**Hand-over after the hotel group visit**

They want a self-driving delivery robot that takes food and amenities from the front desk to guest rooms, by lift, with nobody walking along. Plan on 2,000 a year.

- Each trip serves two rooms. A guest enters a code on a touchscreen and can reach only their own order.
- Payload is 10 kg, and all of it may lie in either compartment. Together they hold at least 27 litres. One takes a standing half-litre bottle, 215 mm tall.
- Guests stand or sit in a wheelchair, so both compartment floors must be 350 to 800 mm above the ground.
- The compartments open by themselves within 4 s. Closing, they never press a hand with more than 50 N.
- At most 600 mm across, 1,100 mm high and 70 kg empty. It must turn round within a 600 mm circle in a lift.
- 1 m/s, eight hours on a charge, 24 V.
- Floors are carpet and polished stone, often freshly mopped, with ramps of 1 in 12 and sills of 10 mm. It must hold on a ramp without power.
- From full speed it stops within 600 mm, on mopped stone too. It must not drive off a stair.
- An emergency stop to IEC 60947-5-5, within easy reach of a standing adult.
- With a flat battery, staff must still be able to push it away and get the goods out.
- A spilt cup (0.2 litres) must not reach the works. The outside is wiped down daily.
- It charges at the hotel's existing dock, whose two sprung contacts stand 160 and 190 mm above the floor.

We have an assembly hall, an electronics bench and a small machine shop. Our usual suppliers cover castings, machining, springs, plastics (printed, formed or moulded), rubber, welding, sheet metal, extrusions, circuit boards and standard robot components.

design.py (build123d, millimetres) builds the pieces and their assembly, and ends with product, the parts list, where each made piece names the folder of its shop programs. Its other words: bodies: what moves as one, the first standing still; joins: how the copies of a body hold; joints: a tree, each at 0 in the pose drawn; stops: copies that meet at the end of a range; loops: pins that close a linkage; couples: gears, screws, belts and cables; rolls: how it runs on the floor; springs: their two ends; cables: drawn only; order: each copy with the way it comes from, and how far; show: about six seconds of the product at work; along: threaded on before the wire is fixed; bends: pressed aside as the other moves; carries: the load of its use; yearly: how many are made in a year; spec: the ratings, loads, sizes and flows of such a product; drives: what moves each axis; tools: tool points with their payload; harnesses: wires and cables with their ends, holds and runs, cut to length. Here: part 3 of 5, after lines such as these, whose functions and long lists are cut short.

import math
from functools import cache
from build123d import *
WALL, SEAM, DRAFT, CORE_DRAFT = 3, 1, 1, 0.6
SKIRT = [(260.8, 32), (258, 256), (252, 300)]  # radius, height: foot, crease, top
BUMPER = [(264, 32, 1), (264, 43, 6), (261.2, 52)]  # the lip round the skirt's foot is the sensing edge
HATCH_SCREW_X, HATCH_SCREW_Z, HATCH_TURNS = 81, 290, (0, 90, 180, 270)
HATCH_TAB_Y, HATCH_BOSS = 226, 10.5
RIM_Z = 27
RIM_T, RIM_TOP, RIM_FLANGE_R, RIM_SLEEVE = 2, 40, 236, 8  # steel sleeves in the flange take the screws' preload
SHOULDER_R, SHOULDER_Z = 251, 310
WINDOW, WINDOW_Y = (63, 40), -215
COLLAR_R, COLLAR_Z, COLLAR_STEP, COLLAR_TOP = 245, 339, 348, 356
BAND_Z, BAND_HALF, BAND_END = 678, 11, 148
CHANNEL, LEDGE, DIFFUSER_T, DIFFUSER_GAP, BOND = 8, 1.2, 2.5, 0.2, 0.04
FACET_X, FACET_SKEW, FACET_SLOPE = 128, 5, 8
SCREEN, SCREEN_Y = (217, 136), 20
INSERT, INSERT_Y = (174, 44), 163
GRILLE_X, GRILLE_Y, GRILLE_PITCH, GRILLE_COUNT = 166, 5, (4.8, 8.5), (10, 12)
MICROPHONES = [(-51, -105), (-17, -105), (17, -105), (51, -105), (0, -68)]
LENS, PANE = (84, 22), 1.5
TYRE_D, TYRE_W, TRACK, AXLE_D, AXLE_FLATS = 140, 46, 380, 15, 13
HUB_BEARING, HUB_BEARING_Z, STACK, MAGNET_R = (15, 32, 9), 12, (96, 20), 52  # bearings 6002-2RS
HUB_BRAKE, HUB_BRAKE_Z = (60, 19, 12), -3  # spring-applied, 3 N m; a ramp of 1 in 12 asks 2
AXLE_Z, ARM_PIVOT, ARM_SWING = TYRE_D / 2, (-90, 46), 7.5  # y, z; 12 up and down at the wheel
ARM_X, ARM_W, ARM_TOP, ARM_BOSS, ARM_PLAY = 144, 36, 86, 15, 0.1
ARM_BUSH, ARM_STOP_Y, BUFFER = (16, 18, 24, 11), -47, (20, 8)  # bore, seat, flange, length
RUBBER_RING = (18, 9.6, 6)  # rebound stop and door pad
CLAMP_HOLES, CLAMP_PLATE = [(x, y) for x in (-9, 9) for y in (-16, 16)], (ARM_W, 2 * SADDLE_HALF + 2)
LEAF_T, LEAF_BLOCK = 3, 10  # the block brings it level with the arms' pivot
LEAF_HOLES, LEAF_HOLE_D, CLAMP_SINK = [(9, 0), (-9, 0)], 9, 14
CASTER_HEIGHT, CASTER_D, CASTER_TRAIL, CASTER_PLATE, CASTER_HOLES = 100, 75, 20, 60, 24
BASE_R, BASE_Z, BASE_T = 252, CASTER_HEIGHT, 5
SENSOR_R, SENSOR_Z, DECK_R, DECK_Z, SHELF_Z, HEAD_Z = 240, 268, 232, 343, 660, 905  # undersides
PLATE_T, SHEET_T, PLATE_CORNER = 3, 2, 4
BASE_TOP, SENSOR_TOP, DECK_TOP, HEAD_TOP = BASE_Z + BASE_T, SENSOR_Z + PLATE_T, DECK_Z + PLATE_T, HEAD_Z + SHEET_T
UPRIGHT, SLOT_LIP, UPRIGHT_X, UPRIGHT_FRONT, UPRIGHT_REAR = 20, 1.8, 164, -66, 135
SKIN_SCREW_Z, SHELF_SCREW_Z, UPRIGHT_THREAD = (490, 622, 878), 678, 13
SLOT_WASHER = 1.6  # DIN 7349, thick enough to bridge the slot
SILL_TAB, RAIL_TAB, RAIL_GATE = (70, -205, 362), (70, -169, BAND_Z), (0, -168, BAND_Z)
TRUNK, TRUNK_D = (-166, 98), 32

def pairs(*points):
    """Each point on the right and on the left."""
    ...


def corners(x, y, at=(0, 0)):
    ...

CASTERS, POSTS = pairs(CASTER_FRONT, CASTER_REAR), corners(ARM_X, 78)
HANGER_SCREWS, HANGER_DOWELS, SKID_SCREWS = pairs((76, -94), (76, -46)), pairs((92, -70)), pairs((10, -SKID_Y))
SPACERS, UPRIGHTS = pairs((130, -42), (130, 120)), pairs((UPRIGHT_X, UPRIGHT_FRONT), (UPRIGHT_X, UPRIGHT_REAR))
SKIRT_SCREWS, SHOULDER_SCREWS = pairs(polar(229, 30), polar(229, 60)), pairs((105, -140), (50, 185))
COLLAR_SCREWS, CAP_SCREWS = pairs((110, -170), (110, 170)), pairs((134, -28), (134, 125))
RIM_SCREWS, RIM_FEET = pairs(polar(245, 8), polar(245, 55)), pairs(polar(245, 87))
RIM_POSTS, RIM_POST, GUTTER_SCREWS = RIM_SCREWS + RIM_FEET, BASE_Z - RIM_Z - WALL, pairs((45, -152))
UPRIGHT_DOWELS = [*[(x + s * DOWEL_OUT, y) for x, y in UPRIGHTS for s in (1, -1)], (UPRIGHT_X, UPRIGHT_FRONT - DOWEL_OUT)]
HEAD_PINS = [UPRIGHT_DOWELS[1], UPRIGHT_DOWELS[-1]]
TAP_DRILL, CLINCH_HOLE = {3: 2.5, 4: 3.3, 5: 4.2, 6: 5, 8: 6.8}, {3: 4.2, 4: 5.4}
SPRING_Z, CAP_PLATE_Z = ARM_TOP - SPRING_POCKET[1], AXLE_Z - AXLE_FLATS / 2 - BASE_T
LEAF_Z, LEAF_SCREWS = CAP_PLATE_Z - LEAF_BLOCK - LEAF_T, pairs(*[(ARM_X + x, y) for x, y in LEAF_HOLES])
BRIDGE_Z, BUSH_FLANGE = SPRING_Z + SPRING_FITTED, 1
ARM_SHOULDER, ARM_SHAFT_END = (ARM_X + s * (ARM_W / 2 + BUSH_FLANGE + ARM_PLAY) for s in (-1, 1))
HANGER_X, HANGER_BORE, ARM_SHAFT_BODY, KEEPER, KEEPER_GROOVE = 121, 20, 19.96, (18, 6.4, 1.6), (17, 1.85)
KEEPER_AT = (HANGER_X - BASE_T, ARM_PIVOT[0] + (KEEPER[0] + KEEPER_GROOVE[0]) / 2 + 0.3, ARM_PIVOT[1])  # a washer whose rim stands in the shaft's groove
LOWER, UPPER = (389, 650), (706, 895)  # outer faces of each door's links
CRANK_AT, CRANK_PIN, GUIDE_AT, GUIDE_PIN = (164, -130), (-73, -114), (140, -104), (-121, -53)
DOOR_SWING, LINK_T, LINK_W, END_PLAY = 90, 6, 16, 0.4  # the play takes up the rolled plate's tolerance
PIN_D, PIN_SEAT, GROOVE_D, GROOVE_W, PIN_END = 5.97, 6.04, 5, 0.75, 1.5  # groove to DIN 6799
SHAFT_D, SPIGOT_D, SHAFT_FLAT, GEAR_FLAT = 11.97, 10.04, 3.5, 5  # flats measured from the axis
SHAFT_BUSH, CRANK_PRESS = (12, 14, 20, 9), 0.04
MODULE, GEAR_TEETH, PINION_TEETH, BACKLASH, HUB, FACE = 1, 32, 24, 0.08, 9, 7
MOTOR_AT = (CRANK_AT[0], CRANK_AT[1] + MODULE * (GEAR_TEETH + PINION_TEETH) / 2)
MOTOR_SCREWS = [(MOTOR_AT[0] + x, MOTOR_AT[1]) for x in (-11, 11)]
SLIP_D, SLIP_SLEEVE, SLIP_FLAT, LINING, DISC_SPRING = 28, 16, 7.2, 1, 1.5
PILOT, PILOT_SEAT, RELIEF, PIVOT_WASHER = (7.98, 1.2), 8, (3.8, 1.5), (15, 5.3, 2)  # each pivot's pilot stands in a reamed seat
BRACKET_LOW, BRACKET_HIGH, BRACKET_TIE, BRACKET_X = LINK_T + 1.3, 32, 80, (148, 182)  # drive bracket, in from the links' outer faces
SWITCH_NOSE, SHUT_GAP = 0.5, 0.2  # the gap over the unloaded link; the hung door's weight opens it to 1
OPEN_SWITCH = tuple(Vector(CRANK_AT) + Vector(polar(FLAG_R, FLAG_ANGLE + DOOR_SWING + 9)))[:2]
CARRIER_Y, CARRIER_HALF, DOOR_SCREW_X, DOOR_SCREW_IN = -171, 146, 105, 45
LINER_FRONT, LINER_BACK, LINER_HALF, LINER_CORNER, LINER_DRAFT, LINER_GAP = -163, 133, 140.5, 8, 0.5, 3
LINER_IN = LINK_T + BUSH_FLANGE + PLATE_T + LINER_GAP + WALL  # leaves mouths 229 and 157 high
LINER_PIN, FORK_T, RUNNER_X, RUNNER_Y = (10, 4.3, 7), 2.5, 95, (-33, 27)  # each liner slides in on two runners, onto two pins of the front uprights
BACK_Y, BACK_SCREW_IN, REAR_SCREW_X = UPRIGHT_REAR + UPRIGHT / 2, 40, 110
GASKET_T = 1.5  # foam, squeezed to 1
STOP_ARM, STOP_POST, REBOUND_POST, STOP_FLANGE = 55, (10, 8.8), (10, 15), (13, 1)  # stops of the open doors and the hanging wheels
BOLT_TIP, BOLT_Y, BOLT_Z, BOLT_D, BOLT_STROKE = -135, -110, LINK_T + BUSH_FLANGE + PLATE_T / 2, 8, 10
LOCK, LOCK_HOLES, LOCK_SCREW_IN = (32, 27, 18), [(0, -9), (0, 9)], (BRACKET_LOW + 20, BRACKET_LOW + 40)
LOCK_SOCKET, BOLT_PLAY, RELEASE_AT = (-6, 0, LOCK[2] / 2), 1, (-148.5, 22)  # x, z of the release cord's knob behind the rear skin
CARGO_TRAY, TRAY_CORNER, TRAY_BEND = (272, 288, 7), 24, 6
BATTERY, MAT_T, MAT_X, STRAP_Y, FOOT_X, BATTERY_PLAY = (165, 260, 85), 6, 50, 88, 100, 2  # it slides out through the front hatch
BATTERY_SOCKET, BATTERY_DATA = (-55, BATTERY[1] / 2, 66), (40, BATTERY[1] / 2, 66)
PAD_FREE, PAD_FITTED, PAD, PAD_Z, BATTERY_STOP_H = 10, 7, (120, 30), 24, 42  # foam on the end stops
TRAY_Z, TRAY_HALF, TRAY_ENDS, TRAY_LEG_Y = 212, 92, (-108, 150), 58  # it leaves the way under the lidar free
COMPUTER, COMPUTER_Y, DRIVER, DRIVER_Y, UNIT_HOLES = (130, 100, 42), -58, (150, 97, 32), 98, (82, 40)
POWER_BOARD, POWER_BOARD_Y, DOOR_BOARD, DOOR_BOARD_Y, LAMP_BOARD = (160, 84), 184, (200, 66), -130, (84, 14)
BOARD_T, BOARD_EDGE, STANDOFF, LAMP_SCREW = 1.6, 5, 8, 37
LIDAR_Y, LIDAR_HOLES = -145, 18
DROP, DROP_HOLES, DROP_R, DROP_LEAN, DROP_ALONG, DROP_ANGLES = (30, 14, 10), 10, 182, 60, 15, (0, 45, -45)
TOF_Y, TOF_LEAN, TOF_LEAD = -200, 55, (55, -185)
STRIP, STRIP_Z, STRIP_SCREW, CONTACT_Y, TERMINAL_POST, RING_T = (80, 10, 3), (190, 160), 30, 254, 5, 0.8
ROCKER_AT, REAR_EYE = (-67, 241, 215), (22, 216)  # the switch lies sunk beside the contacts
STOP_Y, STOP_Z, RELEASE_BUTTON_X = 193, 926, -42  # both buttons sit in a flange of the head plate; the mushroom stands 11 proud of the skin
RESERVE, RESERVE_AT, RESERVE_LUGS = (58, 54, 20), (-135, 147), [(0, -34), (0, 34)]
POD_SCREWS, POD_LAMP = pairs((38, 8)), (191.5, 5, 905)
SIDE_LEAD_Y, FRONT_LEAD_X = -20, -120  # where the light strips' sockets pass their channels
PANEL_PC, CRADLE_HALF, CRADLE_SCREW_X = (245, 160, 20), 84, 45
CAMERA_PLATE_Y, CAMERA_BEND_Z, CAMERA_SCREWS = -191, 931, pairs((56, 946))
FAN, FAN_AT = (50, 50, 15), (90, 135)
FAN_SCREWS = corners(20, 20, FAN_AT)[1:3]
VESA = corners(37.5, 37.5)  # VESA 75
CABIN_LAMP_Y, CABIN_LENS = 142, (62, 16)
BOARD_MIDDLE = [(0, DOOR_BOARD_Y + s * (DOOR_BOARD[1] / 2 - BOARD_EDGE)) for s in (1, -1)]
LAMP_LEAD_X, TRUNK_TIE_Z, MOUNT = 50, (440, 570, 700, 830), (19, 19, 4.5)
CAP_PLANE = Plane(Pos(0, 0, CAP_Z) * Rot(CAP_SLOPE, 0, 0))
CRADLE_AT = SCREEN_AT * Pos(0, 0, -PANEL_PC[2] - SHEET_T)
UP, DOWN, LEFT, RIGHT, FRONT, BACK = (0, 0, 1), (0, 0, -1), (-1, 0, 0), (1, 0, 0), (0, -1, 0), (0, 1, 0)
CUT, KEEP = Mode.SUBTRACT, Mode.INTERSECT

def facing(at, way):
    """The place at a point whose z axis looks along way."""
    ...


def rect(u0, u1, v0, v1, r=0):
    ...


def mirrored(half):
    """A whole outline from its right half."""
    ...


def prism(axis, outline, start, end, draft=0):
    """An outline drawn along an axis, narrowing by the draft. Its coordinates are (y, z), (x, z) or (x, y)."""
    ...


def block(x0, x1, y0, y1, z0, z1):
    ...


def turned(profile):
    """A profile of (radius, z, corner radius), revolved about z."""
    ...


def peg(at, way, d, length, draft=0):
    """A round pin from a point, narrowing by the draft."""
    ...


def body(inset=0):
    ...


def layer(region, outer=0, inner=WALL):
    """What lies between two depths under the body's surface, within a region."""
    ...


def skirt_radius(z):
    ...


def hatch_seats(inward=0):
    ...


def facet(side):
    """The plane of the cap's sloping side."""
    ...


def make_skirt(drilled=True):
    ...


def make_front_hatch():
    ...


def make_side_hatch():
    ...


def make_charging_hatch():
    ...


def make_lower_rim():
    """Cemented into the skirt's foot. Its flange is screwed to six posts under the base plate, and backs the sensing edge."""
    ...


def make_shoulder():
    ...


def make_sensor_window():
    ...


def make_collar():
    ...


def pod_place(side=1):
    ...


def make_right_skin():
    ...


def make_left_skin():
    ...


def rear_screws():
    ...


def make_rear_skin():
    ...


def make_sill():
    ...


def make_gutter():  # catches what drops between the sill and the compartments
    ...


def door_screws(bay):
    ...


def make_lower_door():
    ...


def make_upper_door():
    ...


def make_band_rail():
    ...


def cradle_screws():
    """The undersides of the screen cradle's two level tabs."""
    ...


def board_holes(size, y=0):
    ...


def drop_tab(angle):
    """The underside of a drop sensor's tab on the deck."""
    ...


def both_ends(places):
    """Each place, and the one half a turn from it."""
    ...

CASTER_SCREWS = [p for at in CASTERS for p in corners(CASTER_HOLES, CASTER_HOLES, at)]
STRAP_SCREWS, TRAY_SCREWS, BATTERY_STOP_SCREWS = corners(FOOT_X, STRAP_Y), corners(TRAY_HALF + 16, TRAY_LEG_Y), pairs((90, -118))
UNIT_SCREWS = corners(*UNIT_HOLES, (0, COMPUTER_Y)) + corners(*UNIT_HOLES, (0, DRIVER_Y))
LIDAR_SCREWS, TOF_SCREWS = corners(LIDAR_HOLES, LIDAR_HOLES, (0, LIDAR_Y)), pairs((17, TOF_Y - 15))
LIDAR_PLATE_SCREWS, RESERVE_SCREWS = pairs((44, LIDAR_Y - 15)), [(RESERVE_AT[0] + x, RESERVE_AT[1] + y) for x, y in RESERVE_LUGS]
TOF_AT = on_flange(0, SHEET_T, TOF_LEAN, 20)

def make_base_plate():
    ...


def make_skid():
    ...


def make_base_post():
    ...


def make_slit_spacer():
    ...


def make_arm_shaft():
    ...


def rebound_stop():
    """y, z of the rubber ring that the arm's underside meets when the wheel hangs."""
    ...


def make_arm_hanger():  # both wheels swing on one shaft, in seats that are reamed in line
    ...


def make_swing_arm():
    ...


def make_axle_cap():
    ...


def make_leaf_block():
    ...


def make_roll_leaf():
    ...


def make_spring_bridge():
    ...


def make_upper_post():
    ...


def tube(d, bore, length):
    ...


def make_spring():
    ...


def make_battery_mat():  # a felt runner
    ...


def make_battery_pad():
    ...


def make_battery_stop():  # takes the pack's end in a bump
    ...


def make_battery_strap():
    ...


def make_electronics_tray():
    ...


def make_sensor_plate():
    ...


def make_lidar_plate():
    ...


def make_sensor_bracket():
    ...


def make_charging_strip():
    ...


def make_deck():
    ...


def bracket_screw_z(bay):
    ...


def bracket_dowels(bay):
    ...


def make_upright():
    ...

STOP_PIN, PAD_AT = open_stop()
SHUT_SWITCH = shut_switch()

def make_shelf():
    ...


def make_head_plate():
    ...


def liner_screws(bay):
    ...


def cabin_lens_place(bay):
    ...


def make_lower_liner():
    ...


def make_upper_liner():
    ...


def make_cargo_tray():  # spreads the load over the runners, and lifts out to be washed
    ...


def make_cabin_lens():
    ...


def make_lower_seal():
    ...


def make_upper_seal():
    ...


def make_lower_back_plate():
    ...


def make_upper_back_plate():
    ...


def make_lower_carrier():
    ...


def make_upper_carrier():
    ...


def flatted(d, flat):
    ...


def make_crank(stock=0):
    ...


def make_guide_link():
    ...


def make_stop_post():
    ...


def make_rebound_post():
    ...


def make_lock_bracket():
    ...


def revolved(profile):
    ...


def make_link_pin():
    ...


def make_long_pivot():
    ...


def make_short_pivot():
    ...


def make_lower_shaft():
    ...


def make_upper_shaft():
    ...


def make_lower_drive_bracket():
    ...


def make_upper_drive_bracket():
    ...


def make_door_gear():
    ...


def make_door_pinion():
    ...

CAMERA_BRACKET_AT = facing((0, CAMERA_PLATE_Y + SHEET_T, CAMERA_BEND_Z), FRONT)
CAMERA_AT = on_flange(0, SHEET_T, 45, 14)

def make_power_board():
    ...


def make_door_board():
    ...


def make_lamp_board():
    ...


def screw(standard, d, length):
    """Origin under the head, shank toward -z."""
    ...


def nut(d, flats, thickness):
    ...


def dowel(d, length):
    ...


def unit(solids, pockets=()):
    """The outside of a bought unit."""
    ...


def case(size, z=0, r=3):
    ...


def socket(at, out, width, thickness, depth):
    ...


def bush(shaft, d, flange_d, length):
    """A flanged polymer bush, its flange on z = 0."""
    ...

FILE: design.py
def make_hub_stator():
    """The fixed axle with its flats, and the stack of 18 teeth."""
    inner_end, r, half = -74, STACK[0] / 2, STACK[1] / 2
    axle = peg((0, 0, inner_end), UP, AXLE_D, HUB_BEARING_Z + HUB_BEARING[2] - inner_end)
    flats = [block(AXLE_FLATS / 2, AXLE_D, -AXLE_D, AXLE_D, inner_end, -27).rotate(Axis.Z, a) for a in (0, 180)]
    slots = [block(r - 16, r, -1.5, 1.5, -half, half).rotate(Axis.Z, a) for a in range(0, 360, 20)]
    brake_room = Pos(0, 0, HUB_BRAKE_Z) * tube(HUB_BRAKE[0] + 1, HUB_BRAKE[1], STACK[1])
    return unit([axle, peg((0, 0, -HUB_BEARING_Z), UP, HUB_BRAKE[1], 2 * HUB_BEARING_Z), peg((0, 0, -half), UP, *STACK)], [*flats, *slots, brake_room])


def make_hub_rotor():
    """The rim and its two covers; the inner one ends in a labyrinth lip round the axle."""
    w, seat, floor, lip = TYRE_W / 2, HUB_BEARING[1] / 2, HUB_BEARING_Z + HUB_BEARING[2], AXLE_D / 2 + 0.2
    outside = [(22, w), (26, w - 3), (50, w - 3), (52, w), (56, w)]
    inside = [(13.5, floor + 0.5), (13.5, floor), (seat, floor), (seat, HUB_BEARING_Z), (20, HUB_BEARING_Z), (20, 16), (MAGNET_R, 16)]
    return revolved([(0, w), *outside, *[(r, -z) for r, z in outside[::-1]], (lip, -w), (lip, -floor - 0.5),
                     *[(r, -z) for r, z in inside], *inside[::-1], (0, floor + 0.5)])


def make_tyre():
    return revolved([(56, -TYRE_W / 2), (TYRE_D / 2, -TYRE_W / 2, 8), (TYRE_D / 2, TYRE_W / 2, 8), (56, TYRE_W / 2)])


def make_caster_plate():
    race = turned([(0, -3), (21, -3), (21, -8), (5, -8), (5, -13.2), (9, -13.2), (9, -15), (0, -15)])
    return unit([case((CASTER_PLATE, CASTER_PLATE, 3), -3, 5), race], [peg((x, y, -3), UP, 5.5, 3) for x, y in corners(CASTER_HOLES, CASTER_HOLES)])


def make_caster_fork():
    z = CASTER_D / 2 - CASTER_HEIGHT
    leg = prism("x", [(10, -12), (20, -12), (CASTER_TRAIL + 11, z - 9, 7), (CASTER_TRAIL - 11, z - 9, 7)], -4, 4)
    return unit([peg((0, 0, -13.1), UP, 42, 5), leg], [peg((0, 0, -14), UP, 10.1, 7), peg((-4, CASTER_TRAIL, z), RIGHT, 8.1, 8)])


def make_caster_wheels():
    half = [(4, 4.1), (CASTER_D / 2, 4.1, 1), (CASTER_D / 2, 18, 4), (0, 18)]
    return revolved([*half, *[(r, -z, *rest) for r, z, *rest in half[::-1]]])


def make_buffer(stud=6):
    return unit([peg((0, 0, 0), DOWN, *BUFFER), peg((0, 0, 0), UP, 6, stud)])


def make_head_pin():
    return unit([dowel(6, 10), peg((0, 0, 0), UP, 6.08, SHEET_T - 0.4), peg((0, 0, 0), DOWN, 7.2, 0.6)])


def make_rim_post():
    return unit([nut(6, 10, RIM_POST), peg((0, 0, 14), UP, 6, RIM_POST - 6)])


def make_reserve_pack():
    return unit([case(RESERVE, SHEET_T), case((16, 2 * RESERVE_LUGS[1][1] + 12, SHEET_T))], [peg((x, y, 0), UP, 4.5, SHEET_T) for x, y in RESERVE_LUGS])


def make_battery():
    pack = prism("y", rect(-BATTERY[0] / 2, BATTERY[0] / 2, 0, BATTERY[2], 4), -BATTERY[1] / 2, BATTERY[1] / 2)
    contacts = [facing(BATTERY_SOCKET, BACK) * peg((x, 0, 0), DOWN, 4.4, 8) for x in (-3.6, 3.6)]  # XT60
    return unit([pack], [*contacts, socket(BATTERY_DATA, BACK, 8.2, 4.9, 4.5), socket((0, -BATTERY[1] / 2, 62), FRONT, 90, 24, 14)])


def finned_case(size, sockets):
    """A finned aluminium case on a mounting plate."""
    grooves = [block(x - 2, x + 2, -size[1], size[1], size[2] - 5, size[2]) for x in range(-56, 57, 8)]
    return unit([case(size), case((2 * UNIT_HOLES[0] + 10, size[1], 2))], [*grooves, *sockets, *[peg((x, y, 0), UP, 3.4, 2) for x, y in corners(*UNIT_HOLES)]])


# name: place on the unit, way out, plug, and the socket's width, thickness and depth
COMPUTER_PORTS = {"lidar": ((12, -50, 16), FRONT, "JST PH 4", 10.2, 4.9, 4.5), "tof": ((30, -50, 16), FRONT, "JST PH 5", 12.2, 4.9, 4.5),
                  "bumper": ((-45, -50, 16), FRONT, "JST PH 2", 6.2, 4.9, 4.5), "lan": ((-65, 30, 24), LEFT, "RJ45", 11.9, 7, 13),
                  "drop": ((-65, 0, 24), LEFT, "JST PH 9", 20.2, 4.9, 4.5), "status": ((65, 15, 20), RIGHT, "JST PH 8", 18.2, 4.9, 4.5),
                  "power": ((50, 50, 16), BACK, "JST XH 2", 7.7, 6.1, 5), "can": ((-35, 50, 16), BACK, "JST XH 3", 10.2, 6.1, 5)}
DRIVER_PORTS = {"right": ((75, 14, 15), RIGHT, "Mini-Fit 2x2", 10, 10, 9), "left": ((-75, 14, 15), LEFT, "Mini-Fit 2x2", 10, 10, 9),
                "right encoder": ((75, 34, 15), RIGHT, "JST PH 8", 18.2, 4.9, 4.5), "left encoder": ((-75, 34, 15), LEFT, "JST PH 8", 18.2, 4.9, 4.5),
                "power": ((55, 48.5, 15), BACK, "XT60", 15, 7, 6), "control": ((5, 48.5, 15), BACK, "JST XH 4", 12.7, 6.1, 5),
                "can": ((5, -48.5, 15), FRONT, "JST XH 3", 10.2, 6.1, 5)}
SCREEN_PORTS = {"lan": ((-85, 80, -12), BACK, "RJ45", 11.9, 7, 13), "link": ((-108, -80, -12), FRONT, "JST XH 4", 12.7, 6.1, 5),
                "usb": ((95, -80, -12), FRONT, "USB-C", 9, 3.6, 6.5), "aerial": ((80, 80, -12), BACK, "SMA", 4.6, 4.6, 2),
                "sound": ((-82, -80, -8), FRONT, "JST PH 4", 10.2, 4.9, 4.5), "fan": ((105, 80, -12), BACK, "JST XH 2", 7.7, 6.1, 5),
                "right": ((122.5, 66, -12), RIGHT, "JST PH 2", 6.2, 4.9, 4.5), "left": ((-122.5, 66, -12), LEFT, "JST PH 2", 6.2, 4.9, 4.5)}


def sockets(ports):
    return [socket(at, out, *size) for at, out, _, *size in ports.values()]


def make_panel_pc():
    return unit([case(PANEL_PC, -PANEL_PC[2], 5)], [*sockets(SCREEN_PORTS), *[peg((x, y, -PANEL_PC[2]), UP, 4, 8) for x, y in VESA]])


def make_screen_gasket():
    with BuildPart() as gasket:
        with BuildSketch():
            RectangleRounded(SCREEN[0] + 20, SCREEN[1] + 20, 4)
            RectangleRounded(SCREEN[0] + 2, SCREEN[1] + 2, 2, mode=CUT)
        extrude(amount=GASKET_T)
    return gasket.part


def make_lidar():
    return unit([turned([(0, 0), (32, 0), (32, 30), (29, 33), (29, 46), (27, 47), (26, 62, 3), (0, 62)])],
                [socket((0, 0, 0), DOWN, 10.2, 4.9, 4.5), *[peg((x, y, 0), UP, 3, 7) for x, y in corners(LIDAR_HOLES, LIDAR_HOLES)]])


def camera(size, eyes):
    """A sensor module that looks along +z, with two M3 holes in its back."""
    return unit([case(size, r=2)], [*[peg((x, 0, size[2]), DOWN, 6, 1) for x in eyes], *[peg((x, 0, 0), UP, 3, 6) for x in (-18, 18)]])


def make_drop_sensor():
    return unit([case(DROP, r=2)], [socket((DROP[0] / 2, 0, 6.5), RIGHT, 8.2, 4.9, 4.5), *[peg((x, 0, 0), UP, 3, 3.5) for x, in pairs((DROP_HOLES,))],
                                    *[peg((x, 0, DROP[2]), DOWN, 5, 1) for x in (-4, 4)]])


def make_rear_eye():
    """A sensor in an M18 x 1 barrel, with a flange and a socket in its back."""
    return unit([turned([(0, -20), (9, -20), (9, 0), (11, 0), (11, 2, 1), (6.5, 2), (6.5, 1.5), (0, 1.5)])], [socket((0, 0, -20), DOWN, 8.2, 4.9, 4.5)])


def make_slip_hub():
    seat, neck = HUB - LINING, HUB + FACE + LINING
    hub = turned([(6, 0), (SLIP_D / 2, 0), (SLIP_D / 2, seat), (7.98, seat), (7.98, neck), (SLIP_SLEEVE / 2, neck), (SLIP_SLEEVE / 2, neck + 7), (6, neck + 7)])
    return unit([hub], [peg((0, 0, HUB / 2), RIGHT, 4, SLIP_D), block(SLIP_FLAT, 9, -9, 9, neck - 0.5, neck + 7)])


def make_slip_plate():
    return unit([peg((0, 0, 0), UP, SLIP_D, LINING)], [Solid.extrude(flatted(SLIP_SLEEVE + 0.1, SLIP_FLAT + 0.05), (0, 0, LINING))])


def make_slip_spring():
    inner, outer = SLIP_SLEEVE / 2 + 0.15, SLIP_D / 2
    return revolved([(inner, DISC_SPRING), (inner + 0.8, DISC_SPRING), (outer, 0.7), (outer, 0), (outer - 0.8, 0), (inner, DISC_SPRING - 0.7)])


def make_gearmotor():
    return unit([turned([(0, -95), (13, -95), (13, -84), (13.8, -84), (13.8, -46), (14, -46), (14, 0), (6, 0), (6, 2), (0, 2)])],
                [peg((0, 0, 2), DOWN, 6.04, 12), socket((0, 0, -95), DOWN, 14.2, 4.9, 4.5), *[peg((x - MOTOR_AT[0], 0, 0), DOWN, 3, 7) for x, _ in MOTOR_SCREWS]])


def make_gearmotor_shaft():
    return unit([peg((0, 0, -9.9), UP, PIN_D, 29.9)], [block(2.5, 4, -4, 4, 4, 20)])


def make_stop_button():
    return revolved([(0, -36), (10, -36), (10, -14), (11, -14), (11, 0), (15, 0), (15, 4), (8, 4), (8, 9), (19, 9), (19, 16, 5), (0, 18)])


def make_release_button():
    return revolved([(0, -24), (7, -24), (7, -12), (8, -12), (8, 0), (9, 0), (9, 6, 0.6), (7, 6), (7, 5), (0, 5)])


def make_rocker():
    return unit([block(-9.5, 9.5, -6.35, 6.35, -11, 0), block(-10.5, 10.5, -7.5, 7.5, 0, 2), prism("y", [(-8.3, 2), (8.3, 2), (8.3, 5), (-8.3, 3)], -5, 5),
                 *[block(x - 0.4, x + 0.4, -2.4, 2.4, -17.1, -11) for x in (-3.5, 3.5)]])


def make_bumper_strip():
    """A flat, hollow sensing edge round the skirt's foot. It is the outermost part of the robot, and closes within 1."""
    low, high = BUMPER[0][1], BUMPER[-1][1]
    edge = turned([(skirt_radius(low) + BOND, low), *BUMPER, (skirt_radius(high) + BOND, high)])
    return unit([edge & block(-300, 300, -300, -0.6, low, high)], [turned(rect(SKIRT[0][0] + 0.8, BUMPER[0][0] - 0.8, low + 2, BUMPER[1][1] - 1, 0.5))])


def make_fan():
    """A flat blower, its inlet on top and its outlet toward the rear vents."""
    return unit([case(FAN)], [Pos(0, 0, 2) * tube(34, 20, FAN[2]), block(-15, 15, 10, FAN[1] / 2, 2, FAN[2] - 2),
                              *[peg((x - FAN_AT[0], y - FAN_AT[1], 0), UP, 3.4, FAN[2]) for x, y in FAN_SCREWS]])


def make_lock():
    z = -LOCK[2] / 2
    return unit([case(LOCK, z, 1)], [peg((LOCK[0] / 2, 0, 0), LEFT, BOLT_D + 0.1, LOCK[0] - 2), socket(LOCK_SOCKET, UP, 8.2, 4.9, 4.5),
                                     *[peg((x, y, z), UP, 3, 6) for x, y in LOCK_HOLES]])


def make_lock_bolt():
    tail, tip = 2 + BOLT_STROKE - LOCK[0] / 2, BOLT_TIP + UPRIGHT_X
    return revolved([(0, tail), (BOLT_D / 2, tail), (BOLT_D / 2, tip, 2), (0, tip)])


def clinch_nut(d):
    r, h, shank = {3: 3.15, 4: 3.95}[d], d / 2, CLINCH_HOLE[d] / 2
    return revolved([(d / 2, -0.9), (shank, -0.9), (shank, 0), (r, 0), (r, h), (d / 2, h)])


def make_slot_nut():
    return unit([prism("y", mirrored([(5.3, 0), (5.3, -1.5), (3.3, -3.5)]), -6, 6)], [peg((0, 0, 0), DOWN, 4, 3.5)])


def make_tie_mount():
    return unit([case((*MOUNT[:2], 1.5), r=2), case((8, 8, MOUNT[2]), r=1)], [block(-5, 5, -2, 2, 1.5, 3.3), block(-2, 2, -5, 5, 1.5, 3.3)])


def make_grommet():
    r = TRUNK_D / 2
    return revolved([(r - 2.5, -2, 1), (r + 3, -2), (r + 3, 0), (r, 0), (r, PLATE_T), (r + 3, PLATE_T), (r + 3, PLATE_T + 2), (r - 2.5, PLATE_T + 2, 1)])


STRIP_SOCKETS = {"Right": ((185, SIDE_LEAD_Y, BAND_Z), LEFT), "Left": ((-185, SIDE_LEAD_Y, BAND_Z), RIGHT), "Front": ((FRONT_LEAD_X, -177.5, BAND_Z), BACK)}


def light_strip(name, x0, x1, y1):
    ribbon = layer(block(x0, x1, -300, y1, BAND_Z - 5, BAND_Z + 5), CHANNEL - 2, CHANNEL - 0.03)
    return unit([ribbon, socket(*STRIP_SOCKETS[name], 9.4, 6, 14) & body(CHANNEL - 1)], [socket(*STRIP_SOCKETS[name], 8.2, 4.9, 4.5)])


# ---- Assembly ----
BAYS, SIDES = (LOWER, UPPER), (Rot(0, 0, 0), Rot(0, 0, 180))
COMPUTER_AT, DRIVER_AT = Pos(0, COMPUTER_Y, TRAY_Z + SHEET_T), Pos(0, DRIVER_Y, TRAY_Z + SHEET_T)
TOF_PLACE, CAMERA_PLACE = Pos(0, TOF_Y, SENSOR_TOP) * TOF_AT, CAMERA_BRACKET_AT * CAMERA_AT
SPEAKERS = [facet(s).location * Pos(s * (GRILLE_X - FACET_X), GRILLE_Y, -WALL) for s in (1, -1)]
AERIAL_AT, MICROPHONE_AT = CAP_PLANE.location * Pos(-10, INSERT_Y, -PANE), CAP_PLANE.location * Pos(0, MICROPHONES[0][1], -WALL)
DROPS = [Pos(0, 0, DECK_Z) * drop_tab(angle) * Rot(180, 0, 0) for angle in DROP_ANGLES]
BATTERY_AT, REAR_EYES = Pos(0, 0, BASE_TOP + MAT_T), [facing((x, CONTACT_Y, z), BACK) for x, z in pairs(REAR_EYE)]
SLIP_HUBS = [Pos(*CRANK_AT, bay[1] - BRACKET_HIGH + BUSH_FLANGE) for bay in BAYS]
REBOUND_POSTS = [facing((s * (HANGER_X + REBOUND_POST[1]), *rebound_stop()), (-s, 0, 0)) for s in (1, -1)]
END_SWITCHES = [*[Pos(*OPEN_SWITCH, bay[0] + BRACKET_LOW) for bay in BAYS], *[Pos(*SHUT_SWITCH, bay[1] + SHUT_GAP + SWITCH_NOSE) for bay in BAYS]]
PINION_TURN = Rot(0, 0, 180 / PINION_TEETH)

STANDOFFS = [*[(x, y, BASE_TOP) for x, y in board_holes(POWER_BOARD, POWER_BOARD_Y)],
             *[(x, y, HEAD_TOP) for x, y in board_holes(DOOR_BOARD, DOOR_BOARD_Y) + BOARD_MIDDLE]]
LAMPS = [*[facing((s * (POD_LAMP[0] - BOARD_T), *POD_LAMP[1:]), (s, 0, 0)) for s in (1, -1)],
         *[facing((0, CABIN_LAMP_Y + BOARD_T, bay[0] + cabin_lens_place(bay).position.Z), FRONT) for bay in BAYS]]
STRIPS = [facing((0, CONTACT_Y, z), BACK) for z in STRIP_Z]
LOCKS = [Pos(-UPRIGHT_X, BOLT_Y, bay[0] + BOLT_Z) for bay in BAYS]
STOP_POSTS = [Pos(*PAD_AT, z - STOP_POST[1]) for z in (SHELF_Z, HEAD_Z)]
MOUNTS = [facing((TRAY_HALF + 2 * SHEET_T, TRAY_LEG_Y, TRAY_Z - 14), RIGHT),
          *[facing((-UPRIGHT_X, UPRIGHT_REAR - UPRIGHT / 2, z), FRONT) for z in TRUNK_TIE_Z]]


def on(places, z, way=UP):
    return [facing((x, y, z), way) for x, y in places]


def inward(points):
    return [facing(p, LEFT if p[0] > 0 else RIGHT) for p in points]


def link_levels(places, depth=0, flip=False):
    """At the bottom and the top of each door, depth in from the links' outer faces, with z toward the compartment."""
    return [facing((x, y, z + way * depth), (0, 0, -way if flip else way)) for bay in BAYS for z, way in zip(bay, (1, -1)) for x, y in places]


# name: standard, diameter, length, places. Machine screws that go into metal come with a thread-locking patch.
SCREWS = {
    "Caster screw": ("ISO7380", 5, 8, on(CASTER_SCREWS, BASE_Z - 3, DOWN)),
    "Hanger screw": ("ISO4762", 6, 10, on(HANGER_SCREWS, BASE_Z - BASE_T, DOWN)),
    "Arm screw": ("ISO7380", 8, 16, [facing((s * (ARM_SHAFT_END + 2), *ARM_PIVOT), (s, 0, 0)) for s in (1, -1)]),
    "Skid screw": ("ISO7380", 8, 16, on(both_ends(SKID_SCREWS), BASE_TOP)),
    "Post screw": ("ISO4762", 6, 16, on(POSTS, BASE_Z, DOWN) + on(POSTS, SENSOR_TOP)),
    "Clamp screw": ("ISO10642", 6, 25, [side * Pos(ARM_X, 0) * p for side in SIDES for p in on(CLAMP_HOLES, LEAF_Z + LEAF_T + (CLAMP_SINK - 2.24 * 6) / 2, DOWN)]),
    "Leaf screw": ("ISO7380", 8, 12, on(LEAF_SCREWS, LEAF_Z, DOWN)),
    "Keeper screw": ("ISO7380", 6, 8, [facing(KEEPER_AT, LEFT) * Pos(0, 0, KEEPER[2])]),
    "Rim screw": ("ISO7380", 6, 12, on(both_ends(RIM_SCREWS), RIM_Z, DOWN)),
    "Rebound screw": ("ISO7380", 5, 16, [post * Pos(0, 0, REBOUND_POST[1] + BASE_T) for post in REBOUND_POSTS]),
    "Spacer screw": ("ISO4762", 8, 16, on(SPACERS, SENSOR_Z, DOWN) + on(SPACERS, DECK_TOP)),
    "Drop sensor screw": ("ISO7380", 3, 6, [drop * p for drop in DROPS for p in on(pairs((DROP_HOLES, 0)), -PLATE_T, DOWN)]),
    "Foot screw": ("ISO7380", 4, 6, on(STRAP_SCREWS + TRAY_SCREWS + RESERVE_SCREWS, BASE_TOP + SHEET_T)),
    "Unit screw": ("ISO7380", 3, 6, on(UNIT_SCREWS, TRAY_Z + SHEET_T + 2)),
    "Board screw": ("ISO7380", 3, 6, [Pos(x, y, z + STANDOFF + BOARD_T) for x, y, z in STANDOFFS]),
    "Lidar screw": ("ISO7380", 3, 8, on(LIDAR_SCREWS, SENSOR_Z - SHEET_T, DOWN)),
    "Lidar plate screw": ("ISO7380", 4, 8, on(LIDAR_PLATE_SCREWS, SENSOR_Z - SHEET_T, DOWN)),
    "Sensor bracket screw": ("ISO7380", 4, 8, on(TOF_SCREWS, SENSOR_TOP + SHEET_T)),
    "Camera screw": ("ISO7380", 3, 6, [place * p for place in (TOF_PLACE, CAMERA_PLACE) for p in on(pairs((18, 0)), 0, DOWN)]),
    "Battery stop screw": ("ISO7380", 5, 8, on(both_ends(BATTERY_STOP_SCREWS), BASE_TOP + PLATE_T)),
    "Gutter screw": ("ISO7380", 4, 8, on(GUTTER_SCREWS, DECK_TOP + WALL)),
    "Skirt screw": ("ISO7380", 4, 10, on(both_ends(SKIRT_SCREWS), SENSOR_Z, DOWN)),
    "Shoulder screw": ("ISO7380", 4, 10, on(SHOULDER_SCREWS, SENSOR_TOP + WALL)),
    "Hatch screw": ("ISO7380", 4, 16, [Rot(0, 0, turn) * facing(p, FRONT) for turn in HATCH_TURNS for p in hatch_seats(-HATCH_BOSS)]),
    "Strip screw": ("ISO10642", 3, 12, [strip * Pos(p) for strip in STRIPS for p in pairs((STRIP_SCREW, 0, STRIP[2]))]),
    # Strip, post, ring terminal and nut are clamped metal to metal, with no plastic between them.
    "Terminal screw": ("ISO10642", 3, 16, [strip * Pos(0, 0, STRIP[2]) for strip in STRIPS]),
    "Collar screw": ("ISO7380", 4, 10, on(COLLAR_SCREWS, COLLAR_Z, DOWN)),
    "Upright screw": ("ISO7380", 5, 12, on(UPRIGHTS, DECK_Z, DOWN) + on([GUIDE_AT], DECK_Z - PIVOT_WASHER[2], DOWN) + on(UPRIGHTS, HEAD_TOP)),
    "Shelf screw": ("ISO7380", 4, 30, [facing((s * (UPRIGHT_X + UPRIGHT / 2 + SLOT_WASHER), y, SHELF_SCREW_Z), (s, 0, 0)) for y in (UPRIGHT_FRONT, UPRIGHT_REAR) for s in (1, -1)]),
    "Drive screw": ("ISO7380", 4, 30, [facing((UPRIGHT_X, UPRIGHT_FRONT + UPRIGHT / 2 + SLOT_WASHER, z), BACK) for bay in BAYS for z in bracket_screw_z(bay)]),
    "Lock bracket screw": ("ISO7380", 4, 30, [facing((-UPRIGHT_X, UPRIGHT_FRONT + UPRIGHT / 2 + SLOT_WASHER, bay[0] + z), BACK) for bay in BAYS for z in LOCK_SCREW_IN]),
    "Lock screw": ("ISO7380", 3, 8, [lock * p for lock in LOCKS for p in on(LOCK_HOLES, -LOCK[2] / 2 - PLATE_T, DOWN)]),
    "Stop pin": ("ISO4762", 5, 6, [Pos(*STOP_PIN, bay[1] + 1) for bay in BAYS]),
    "Stop post screw": ("ISO7380", 5, 10, [Pos(*PAD_AT, z) for z in (SHELF_Z + PLATE_T, HEAD_TOP)]),
    "Back plate screw": ("ISO7380", 4, 10, [facing(p, BACK) for bay in BAYS for z in bracket_screw_z(bay) for p in pairs((UPRIGHT_X, BACK_Y + PLATE_T, z))]),
    "Motor screw": ("ISO7380", 3, 8, [p for bay in BAYS for p in on(MOTOR_SCREWS, bay[1] - BRACKET_HIGH)]),
    "Gear set screw": ("ISO4026", 4, 6, [facing((CRANK_AT[0] + GEAR_FLAT + 6, CRANK_AT[1], bay[1] - BRACKET_HIGH + BUSH_FLANGE + HUB / 2), RIGHT) for bay in BAYS]),
    "Pinion set screw": ("ISO4026", 3, 4, [Pos(*MOTOR_AT, bay[1] - BRACKET_HIGH + BUSH_FLANGE) * PINION_TURN * facing((6.5, 0, HUB / 2), RIGHT) for bay in BAYS]),
    "Crank screw": ("ISO7380", 4, 8, link_levels([CRANK_AT], -1, True)),
    "Skin screw": ("TAPPING", 4.2, 32, inward([(s * (UPRIGHT_X - UPRIGHT / 2 - SLOT_WASHER), y, z) for s in (1, -1) for y in (UPRIGHT_FRONT, UPRIGHT_REAR) for z in SKIN_SCREW_Z])),
    "Pod screw": ("TAPPING", 4.2, 16, [pod_place(s) * facing((-4, y, z), LEFT) for s in (1, -1) for y, z in POD_SCREWS]),
    "Lamp screw": ("TAPPING", 2.9, 9.5, [lamp * p for lamp in LAMPS for p in on(pairs((LAMP_SCREW, 0)), 0, DOWN)]),
    "Trim screw": ("TAPPING", 4.2, 16, [facing((x, y + PLATE_T, z), BACK) for x, y, z in pairs(SILL_TAB, RAIL_TAB)]),
    "Door screw": ("TAPPING", 4.2, 16, [facing((x, y + PLATE_T, z), BACK) for bay in BAYS for x, y, z in door_screws(bay)]),
    "Liner screw": ("TAPPING", 4.2, 13, [facing((x, y + PLATE_T, bay[0] + z), BACK) for bay in BAYS for x, y, z in liner_screws(bay)]),
    "Liner pin screw": ("ISO7380", 4, 12, inward(pairs(*[(UPRIGHT_X - UPRIGHT / 2 - LINER_PIN[2], UPRIGHT_FRONT, sum(bay) / 2) for bay in BAYS]))),
    "Rear skin screw": ("ISO7380", 4, 10, [facing((x, y + WALL, z), BACK) for x, y, z in rear_screws()]),
    "Screen screw": ("ISO7380", 4, 8, [CRADLE_AT * p for p in on(VESA, 0, DOWN)]),
    "Cradle screw": ("TAPPING", 4.2, 13, [p * Rot(180, 0, 0) for p in cradle_screws()]),
    "Brow screw": ("TAPPING", 4.2, 13, [facing((x, CAMERA_PLATE_Y + SHEET_T, z), BACK) for x, z in CAMERA_SCREWS]),
    "Fan screw": ("ISO7380", 3, 20, on(FAN_SCREWS, HEAD_TOP + FAN[2])),
    "Cap screw": ("ISO7380", 5, 10, on(CAP_SCREWS, HEAD_Z, DOWN)),
}


def behind(name, grip):
    """The far face of what each of these screws clamps."""
    return [place * Pos(0, 0, -grip) * Rot(180, 0, 0) for place in SCREWS[name][3]]


THROUGH_UPRIGHT = SLOT_WASHER + UPRIGHT + PLATE_T
# thread: each clinch nut's sheet and place
CLINCHED = {d: [(host, place) for host, places in hosts.items() for place in places] for d, hosts in {
    3: {"Electronics tray-1": behind("Unit screw", 2 + SHEET_T),
        "Head plate-1": on(board_holes(DOOR_BOARD, DOOR_BOARD_Y) + BOARD_MIDDLE + FAN_SCREWS, HEAD_Z, DOWN)},
    4: {"Sensor plate-1": [*behind("Hatch screw", HATCH_BOSS + PLATE_T), *behind("Shoulder screw", WALL + PLATE_T),
                           *behind("Sensor bracket screw", SHEET_T + PLATE_T), *behind("Lidar plate screw", SHEET_T + PLATE_T)],
        "Deck-1": on(COLLAR_SCREWS, DECK_TOP) + on(GUTTER_SCREWS, DECK_Z, DOWN), "Shelf-1": behind("Shelf screw", THROUGH_UPRIGHT),
        "Lower drive bracket-1": behind("Drive screw", THROUGH_UPRIGHT)[:2], "Upper drive bracket-1": behind("Drive screw", THROUGH_UPRIGHT)[2:],
        "Lock bracket-1": behind("Lock bracket screw", THROUGH_UPRIGHT)[:2], "Lock bracket-2": behind("Lock bracket screw", THROUGH_UPRIGHT)[2:],
        "Lower back plate-1": behind("Rear skin screw", WALL + PLATE_T)[:4], "Upper back plate-1": behind("Rear skin screw", WALL + PLATE_T)[4:6],
        "Head plate-1": behind("Rear skin screw", WALL + SHEET_T)[6:]}}.items()}


def copies(part, places):
    return [place * part for place in places]


def screws(name):
    return copies(screw(*SCREWS[name][:3]), SCREWS[name][3])


def washers(name, d=12, bore=4.3, t=SLOT_WASHER):
    return copies(tube(d, bore, t), behind(name, 0))


if __name__ == "__main__":
    here = Location()
    hubs = [side * Pos(TRACK / 2, 0, AXLE_Z) * Rot(0, 90, 0) for side in SIDES]
    hub_bearings = [hub * Pos(0, 0, z) for hub in hubs for z in (HUB_BEARING_Z, -HUB_BEARING_Z - HUB_BEARING[2])]
    motors = [Pos(*MOTOR_AT, bay[1] - BRACKET_HIGH - PLATE_T) for bay in BAYS]
    small_bush = bush(6, 8, 12, LINK_T)
    clip = unit([tube(11, GROOVE_D, 0.7)], [block(0, 6, -2.05, 2.05, 0, 1)])
    assembly = Compound(children=[
        Pos(0, 0, BASE_Z) * make_base_plate(),  # Base plate-1
        *copies(make_caster_plate(), on(CASTERS, BASE_Z)),  # Caster plate
        *copies(make_caster_fork(), on(CASTERS, BASE_Z)),  # Caster fork
        *copies(make_caster_wheels(), on([(x, y + CASTER_TRAIL) for x, y in CASTERS], CASTER_D / 2, RIGHT)),  # Caster wheels
        *copies(make_skid(), SIDES),  # Skid
        here * make_arm_hanger(),  # Arm hanger-1
        *copies(dowel(8, 10), on(HANGER_DOWELS, BASE_TOP, DOWN)),  # Hanger dowel
        facing((-ARM_SHAFT_END, *ARM_PIVOT), RIGHT) * make_arm_shaft(),  # Arm shaft-1
        *copies(make_swing_arm(), on(pairs((ARM_X, 0)), 0)),  # Swing arm
        *copies(bush(*ARM_BUSH), [facing((side * (ARM_X + s * ARM_W / 2), *ARM_PIVOT), (side * s, 0, 0)) for side in (1, -1) for s in (1, -1)]),  # Arm bush
        *copies(tube(*RUBBER_RING), [post * Pos(0, 0, STOP_FLANGE[1]) for post in REBOUND_POSTS]),  # Rebound stop
        *copies(make_buffer(), on(pairs((ARM_X, 0)), BRIDGE_Z)),  # Spring seat
        *copies(make_axle_cap(), [side * Pos(ARM_X, 0, CAP_PLATE_Z) for side in SIDES]),  # Axle cap
        *copies(make_leaf_block(), on(pairs((ARM_X, 0)), LEAF_Z + LEAF_T)),  # Leaf block
        Pos(0, 0, LEAF_Z) * make_roll_leaf(),  # Roll leaf-1
        *copies(make_hub_stator(), hubs),  # Hub stator
        *copies(make_hub_rotor(), hubs),  # Hub rotor
        *copies(tube(2 * MAGNET_R, STACK[0] + 1, STACK[1]), [hub * Pos(0, 0, -STACK[1] / 2) for hub in hubs]),  # Hub magnets
        *copies(tube(80, 44, -BOARD_T), [hub * Pos(0, 0, -STACK[1] / 2) for hub in hubs]),  # Hub encoder
        *copies(tube(*HUB_BRAKE), [hub * Pos(0, 0, HUB_BRAKE_Z) for hub in hubs]),  # Hub brake
        *copies(tube(HUB_BRAKE[0] - 2, HUB_BEARING[1] + 1, -2.8), [hub * Pos(0, 0, HUB_BEARING_Z) for hub in hubs]),  # Hub brake disc
        *copies(tube(23.4, HUB_BEARING[0], HUB_BEARING[2]), hub_bearings),  # Hub bearing inner ring
        *copies(tube(HUB_BEARING[1], 23.5, HUB_BEARING[2]), hub_bearings),  # Hub bearing outer ring
        *copies(make_tyre(), hubs),  # Tyre
        *copies(make_spring(), on(pairs((ARM_X, 0)), SPRING_Z)),  # Spring
        *copies(make_spring_bridge(), on(pairs((ARM_X, 0)), BRIDGE_Z)),  # Spring bridge
        *copies(make_buffer(), on(pairs((ARM_X, ARM_STOP_Y)), BASE_Z)),  # Bump stop
        *copies(make_drop_sensor(), DROPS),  # Drop sensor
        *copies(make_battery_mat(), on(pairs((MAT_X, 0)), BASE_TOP)),  # Battery mat
        BATTERY_AT * make_battery(),  # Battery-1
        Pos(*RESERVE_AT, BASE_TOP) * make_reserve_pack(),  # Reserve pack-1
        *copies(make_battery_strap(), on([(0, -STRAP_Y), (0, STRAP_Y)], BASE_TOP + MAT_T + BATTERY[2] + BATTERY_PLAY)),  # Battery strap
        *copies(make_battery_stop(), [side * Pos(0, 0, BASE_TOP) for side in SIDES]),  # Battery stop
        *copies(make_battery_pad(), [side * facing((0, -BATTERY[1] / 2 - PAD_FITTED, BASE_TOP + PAD_Z), BACK) for side in SIDES]),  # Battery pad
        Pos(0, 0, TRAY_Z) * make_electronics_tray(),  # Electronics tray-1
        COMPUTER_AT * finned_case(COMPUTER, sockets(COMPUTER_PORTS)),  # Navigation computer-1
        DRIVER_AT * finned_case(DRIVER, sockets(DRIVER_PORTS)),  # Servo driver-1
        *copies(unit([nut(3, 5.5, STANDOFF), peg((0, 0, 2), DOWN, 3, 7)]), map(Pos, STANDOFFS)),  # Standoff
        Pos(0, POWER_BOARD_Y, BASE_TOP + STANDOFF) * make_power_board(),  # Power board-1
        *copies(make_base_post(), on(POSTS, BASE_TOP)),  # Base post
        *copies(make_upper_post(), on(POSTS, BRIDGE_Z + BASE_T)),  # Upper post
        Pos(0, 0, SENSOR_Z) * make_sensor_plate(),  # Sensor plate-1
        Pos(0, LIDAR_Y, SENSOR_Z - SHEET_T) * make_lidar_plate(),  # Lidar plate-1
        Pos(0, LIDAR_Y, SENSOR_Z) * make_lidar(),  # Lidar-1
        Pos(0, TOF_Y, SENSOR_TOP) * make_sensor_bracket(),  # Sensor bracket-1
        TOF_PLACE * Pos(0, 0, SHEET_T) * camera((50, 16, 10), (-8, 8)),  # Depth sensor-1
        *copies(make_slit_spacer(), on(SPACERS, SENSOR_TOP)),  # Slit spacer
        *copies(make_grommet(), [Pos(*TRUNK, z) for z in (SENSOR_Z, DECK_Z)]),  # Grommet
        *copies(make_tie_mount(), MOUNTS),  # Tie mount
        *copies(make_lower_rim(), SIDES),  # Lower rim
        *copies(make_rim_post(), on(both_ends(RIM_POSTS), RIM_Z + WALL)),  # Rim post
        *copies(tube(RIM_SLEEVE + 0.08, 6.5, WALL), on(both_ends(RIM_POSTS), RIM_Z)),  # Rim sleeve
        *copies(make_buffer(12), on(both_ends(RIM_FEET), RIM_Z)),  # Side buffer
        *copies(make_skirt(), SIDES),  # Skirt
        *copies(tube(5, 4, -8), on(both_ends(SKIRT_SCREWS), SENSOR_TOP, DOWN)),  # Skirt insert
        here * make_front_hatch(),  # Front hatch-1
        *copies(make_bumper_strip(), SIDES),  # Bumper strip
        *copies(make_side_hatch(), [Rot(0, 0, 90), Rot(0, 0, 270)]),  # Side hatch
        SIDES[1] * make_charging_hatch(),  # Charging hatch-1
        *copies(make_charging_strip(), STRIPS),  # Charging strip
        *copies(nut(3, 5.5, 2.4), [strip * p for strip in STRIPS for p in on(pairs((STRIP_SCREW, 0)), -WALL, DOWN)]),  # Strip nut
        *copies(nut(3, 5.5, TERMINAL_POST), behind("Terminal screw", STRIP[2])),  # Terminal post
        *copies(tube(7, 3.2, 0.5), behind("Terminal screw", STRIP[2] + TERMINAL_POST + RING_T)),  # Terminal washer
        *copies(nut(3, 5.5, 2.4), behind("Terminal screw", STRIP[2] + TERMINAL_POST + RING_T + 0.5)),  # Terminal nut
        REAR_EYES[0] * make_rear_eye(),  # Dock receiver-1
        REAR_EYES[1] * make_rear_eye(),  # Rear sonar-1
        *copies(nut(18, 24, 4), [eye * facing((0, 0, -WALL), DOWN) for eye in REAR_EYES]),  # Sensor nut
        facing(ROCKER_AT, BACK) * make_rocker(),  # Main switch-1
        here * make_shoulder(),  # Shoulder-1
        Pos(0, WINDOW_Y, SHOULDER_Z) * make_sensor_window(),  # Sensor window-1
        here * make_collar(),  # Collar-1
        Pos(0, 0, DECK_Z) * make_deck(),  # Deck-1
        *copies(make_upright(), on(UPRIGHTS, DECK_TOP)),  # Upright
        *copies(dowel(6, 10), on(UPRIGHT_DOWELS, DECK_Z)),  # Upright dowel
        here * make_gutter(),  # Gutter-1
        Pos(0, 0, SHELF_Z) * make_shelf(),  # Shelf-1
        Pos(0, 0, HEAD_Z) * make_head_plate(),  # Head plate-1
        *copies(make_head_pin(), on(HEAD_PINS, HEAD_TOP, DOWN)),  # Head pin
        Pos(0, DOOR_BOARD_Y, HEAD_TOP + STANDOFF) * make_door_board(),  # Door board-1
        Pos(*FAN_AT, HEAD_TOP) * make_fan(),  # Fan-1
        Pos(0, 0, LOWER[0]) * make_lower_drive_bracket(),  # Lower drive bracket-1
        Pos(0, 0, UPPER[0]) * make_upper_drive_bracket(),  # Upper drive bracket-1
        *copies(dowel(6, 8), [facing(p, BACK) for bay in BAYS for p in bracket_dowels(bay)]),  # Bracket dowel
        *copies(bush(*SHAFT_BUSH), [p for z0, z1 in BAYS for p in on([CRANK_AT], z0 + BRACKET_LOW, DOWN) + on([CRANK_AT], z1 - BRACKET_HIGH)]),  # Shaft bush
        Pos(*CRANK_AT, LOWER[0]) * make_lower_shaft(),  # Lower shaft-1
        Pos(*CRANK_AT, UPPER[0]) * make_upper_shaft(),  # Upper shaft-1
        *copies(make_gearmotor(), motors),  # Gearmotor
        *copies(make_gearmotor_shaft(), [motor * PINION_TURN for motor in motors]),  # Gearmotor shaft
        *copies(make_door_pinion(), [motor * Pos(0, 0, PLATE_T + BUSH_FLANGE) * PINION_TURN for motor in motors]),  # Door pinion
        *copies(make_door_gear(), SLIP_HUBS),  # Door gear
        *copies(make_slip_hub(), SLIP_HUBS),  # Slip hub
        *copies(tube(SLIP_D, SLIP_SLEEVE + 0.1, LINING), [hub * Pos(0, 0, z) for hub in SLIP_HUBS for z in (HUB - LINING, HUB + FACE)]),  # Slip lining
        *copies(make_slip_plate(), [hub * Pos(0, 0, HUB + FACE + LINING) for hub in SLIP_HUBS]),  # Slip plate
        *copies(make_slip_spring(), [hub * Pos(0, 0, HUB + FACE + 2 * LINING) for hub in SLIP_HUBS]),  # Slip spring
        *copies(nut(SLIP_SLEEVE, 22, 4), [hub * Pos(0, 0, HUB + FACE + 2 * LINING + DISC_SPRING) for hub in SLIP_HUBS]),  # Slip nut
        *copies(unit([peg((0, 0, -SWITCH_NOSE), UP, 5, 26)]), END_SWITCHES),  # End switch
        *copies(nut(5, 8, 2.7), [*[place * Pos(0, 0, PLATE_T) for place in END_SWITCHES[:2]], *[facing((*SHUT_SWITCH, z), way) for z, way in (
            (SHELF_Z, DOWN), (HEAD_Z, DOWN), (SHELF_Z + PLATE_T, UP), (HEAD_TOP, UP))]]),  # Switch nut
        *copies(make_crank(), [Pos(*CRANK_AT, z) for z0, z1 in BAYS for z in (z0, z1 - LINK_T)]),  # Crank
        *copies(tube(12, 4.3, 1), link_levels([CRANK_AT], 0, True)),  # Crank washer
        *copies(make_guide_link(), [Pos(*GUIDE_AT, z) for z0, z1 in BAYS for z in (z0, z1 - LINK_T)]),  # Guide link
        *copies(small_bush, link_levels([CRANK_PIN, GUIDE_PIN], LINK_T)),  # Link bush
        *copies(small_bush, link_levels([GUIDE_AT], 0, True)),  # Pivot bush
        *copies(make_link_pin(), link_levels([CRANK_PIN, GUIDE_PIN], LINK_T + BUSH_FLANGE, True)),  # Link pin
        *copies(clip, link_levels([CRANK_PIN, GUIDE_PIN], -END_PLAY, True)),  # Link clip
        *copies(clip, link_levels([GUIDE_AT], LINK_T + END_PLAY)),  # Pivot clip
        *copies(make_long_pivot(), link_levels([GUIDE_AT], -BUSH_FLANGE)[::2]),  # Long pivot
        *copies(make_short_pivot(), link_levels([GUIDE_AT], -BUSH_FLANGE)[1::2]),  # Short pivot
        *copies(tube(*PIVOT_WASHER), [Pos(*GUIDE_AT, z) for z in (DECK_Z - PIVOT_WASHER[2], HEAD_TOP)]),  # Pivot washer
        Pos(*GUIDE_AT, HEAD_TOP + PIVOT_WASHER[2]) * unit([nut(5, 8, 4.7), tube(7, 5, 6.2)]),  # Pivot nut-1
        *copies(make_stop_post(), STOP_POSTS),  # Stop post
        *copies(make_rebound_post(), REBOUND_POSTS),  # Rebound post
        *copies(tube(*RUBBER_RING), [post * Pos(0, 0, STOP_FLANGE[1]) for post in STOP_POSTS]),  # Door pad
        *copies(make_lock_bracket(), [lock * Pos(0, 0, -LOCK[2] / 2 - PLATE_T) for lock in LOCKS]),  # Lock bracket
        *copies(make_lock(), LOCKS),  # Lock
        *copies(make_lock_bolt(), [lock * Rot(0, 90, 0) for lock in LOCKS]),  # Lock bolt
        *copies(tube(10, 1.5, 12), [facing((RELEASE_AT[0], BACK_Y + PLATE_T, bay[0] + RELEASE_AT[1]), BACK) for bay in BAYS]),  # Release knob
        Pos(0, 0, LOWER[0]) * make_lower_carrier(),  # Lower carrier-1
        Pos(0, 0, UPPER[0]) * make_upper_carrier(),  # Upper carrier-1
        here * make_lower_door(),  # Lower door-1
        here * make_upper_door(),  # Upper door-1
        Pos(0, 0, LOWER[0]) * make_lower_liner(),  # Lower liner-1
        Pos(0, 0, UPPER[0]) * make_upper_liner(),  # Upper liner-1
        *copies(tube(*LINER_PIN), behind("Liner pin screw", 0)),  # Liner pin
        *copies(make_cargo_tray(), [Pos(0, LINER_FRONT, bay[0] + LINER_IN) * Rot(LINER_DRAFT, 0, 0) * Pos(0, CARGO_TRAY[1] / 2 + 1) for bay in BAYS]),  # Cargo tray
        facing((0, CARRIER_Y + PLATE_T, LOWER[1]), BACK) * make_lower_seal(),  # Lower seal-1
        facing((0, CARRIER_Y + PLATE_T, UPPER[1]), BACK) * make_upper_seal(),  # Upper seal-1
        facing((0, BACK_Y + PLATE_T, LOWER[0]), FRONT) * make_lower_back_plate(),  # Lower back plate-1
        facing((0, BACK_Y + PLATE_T, UPPER[0]), FRONT) * make_upper_back_plate(),  # Upper back plate-1
        *copies(make_slot_nut(), [p * Pos(0, 0, -grip - SLOT_LIP) for name, grip in (("Back plate screw", PLATE_T), ("Liner pin screw", LINER_PIN[2]))
                                  for p in SCREWS[name][3]]),  # Slot nut
        *copies(make_cabin_lens(), [Pos(0, 0, bay[0]) * cabin_lens_place(bay) for bay in BAYS]),  # Cabin lens
        *copies(make_lamp_board(), LAMPS),  # Lamp board
        here * make_right_skin(),  # Right skin-1
        here * make_left_skin(),  # Left skin-1
        here * make_rear_skin(),  # Rear skin-1
        facing((0, STOP_Y, STOP_Z), BACK) * make_stop_button(),  # Stop button-1
        facing((0, STOP_Y - SHEET_T, STOP_Z), FRONT) * nut(22, 26, 5),  # Stop button nut-1
        facing((RELEASE_BUTTON_X, STOP_Y, STOP_Z), BACK) * make_release_button(),  # Release button-1
        facing((RELEASE_BUTTON_X, STOP_Y - SHEET_T, STOP_Z), FRONT) * nut(16, 19, 3),  # Release button nut-1
        here * make_sill(),  # Sill-1
        here * make_band_rail(),  # Band rail-1
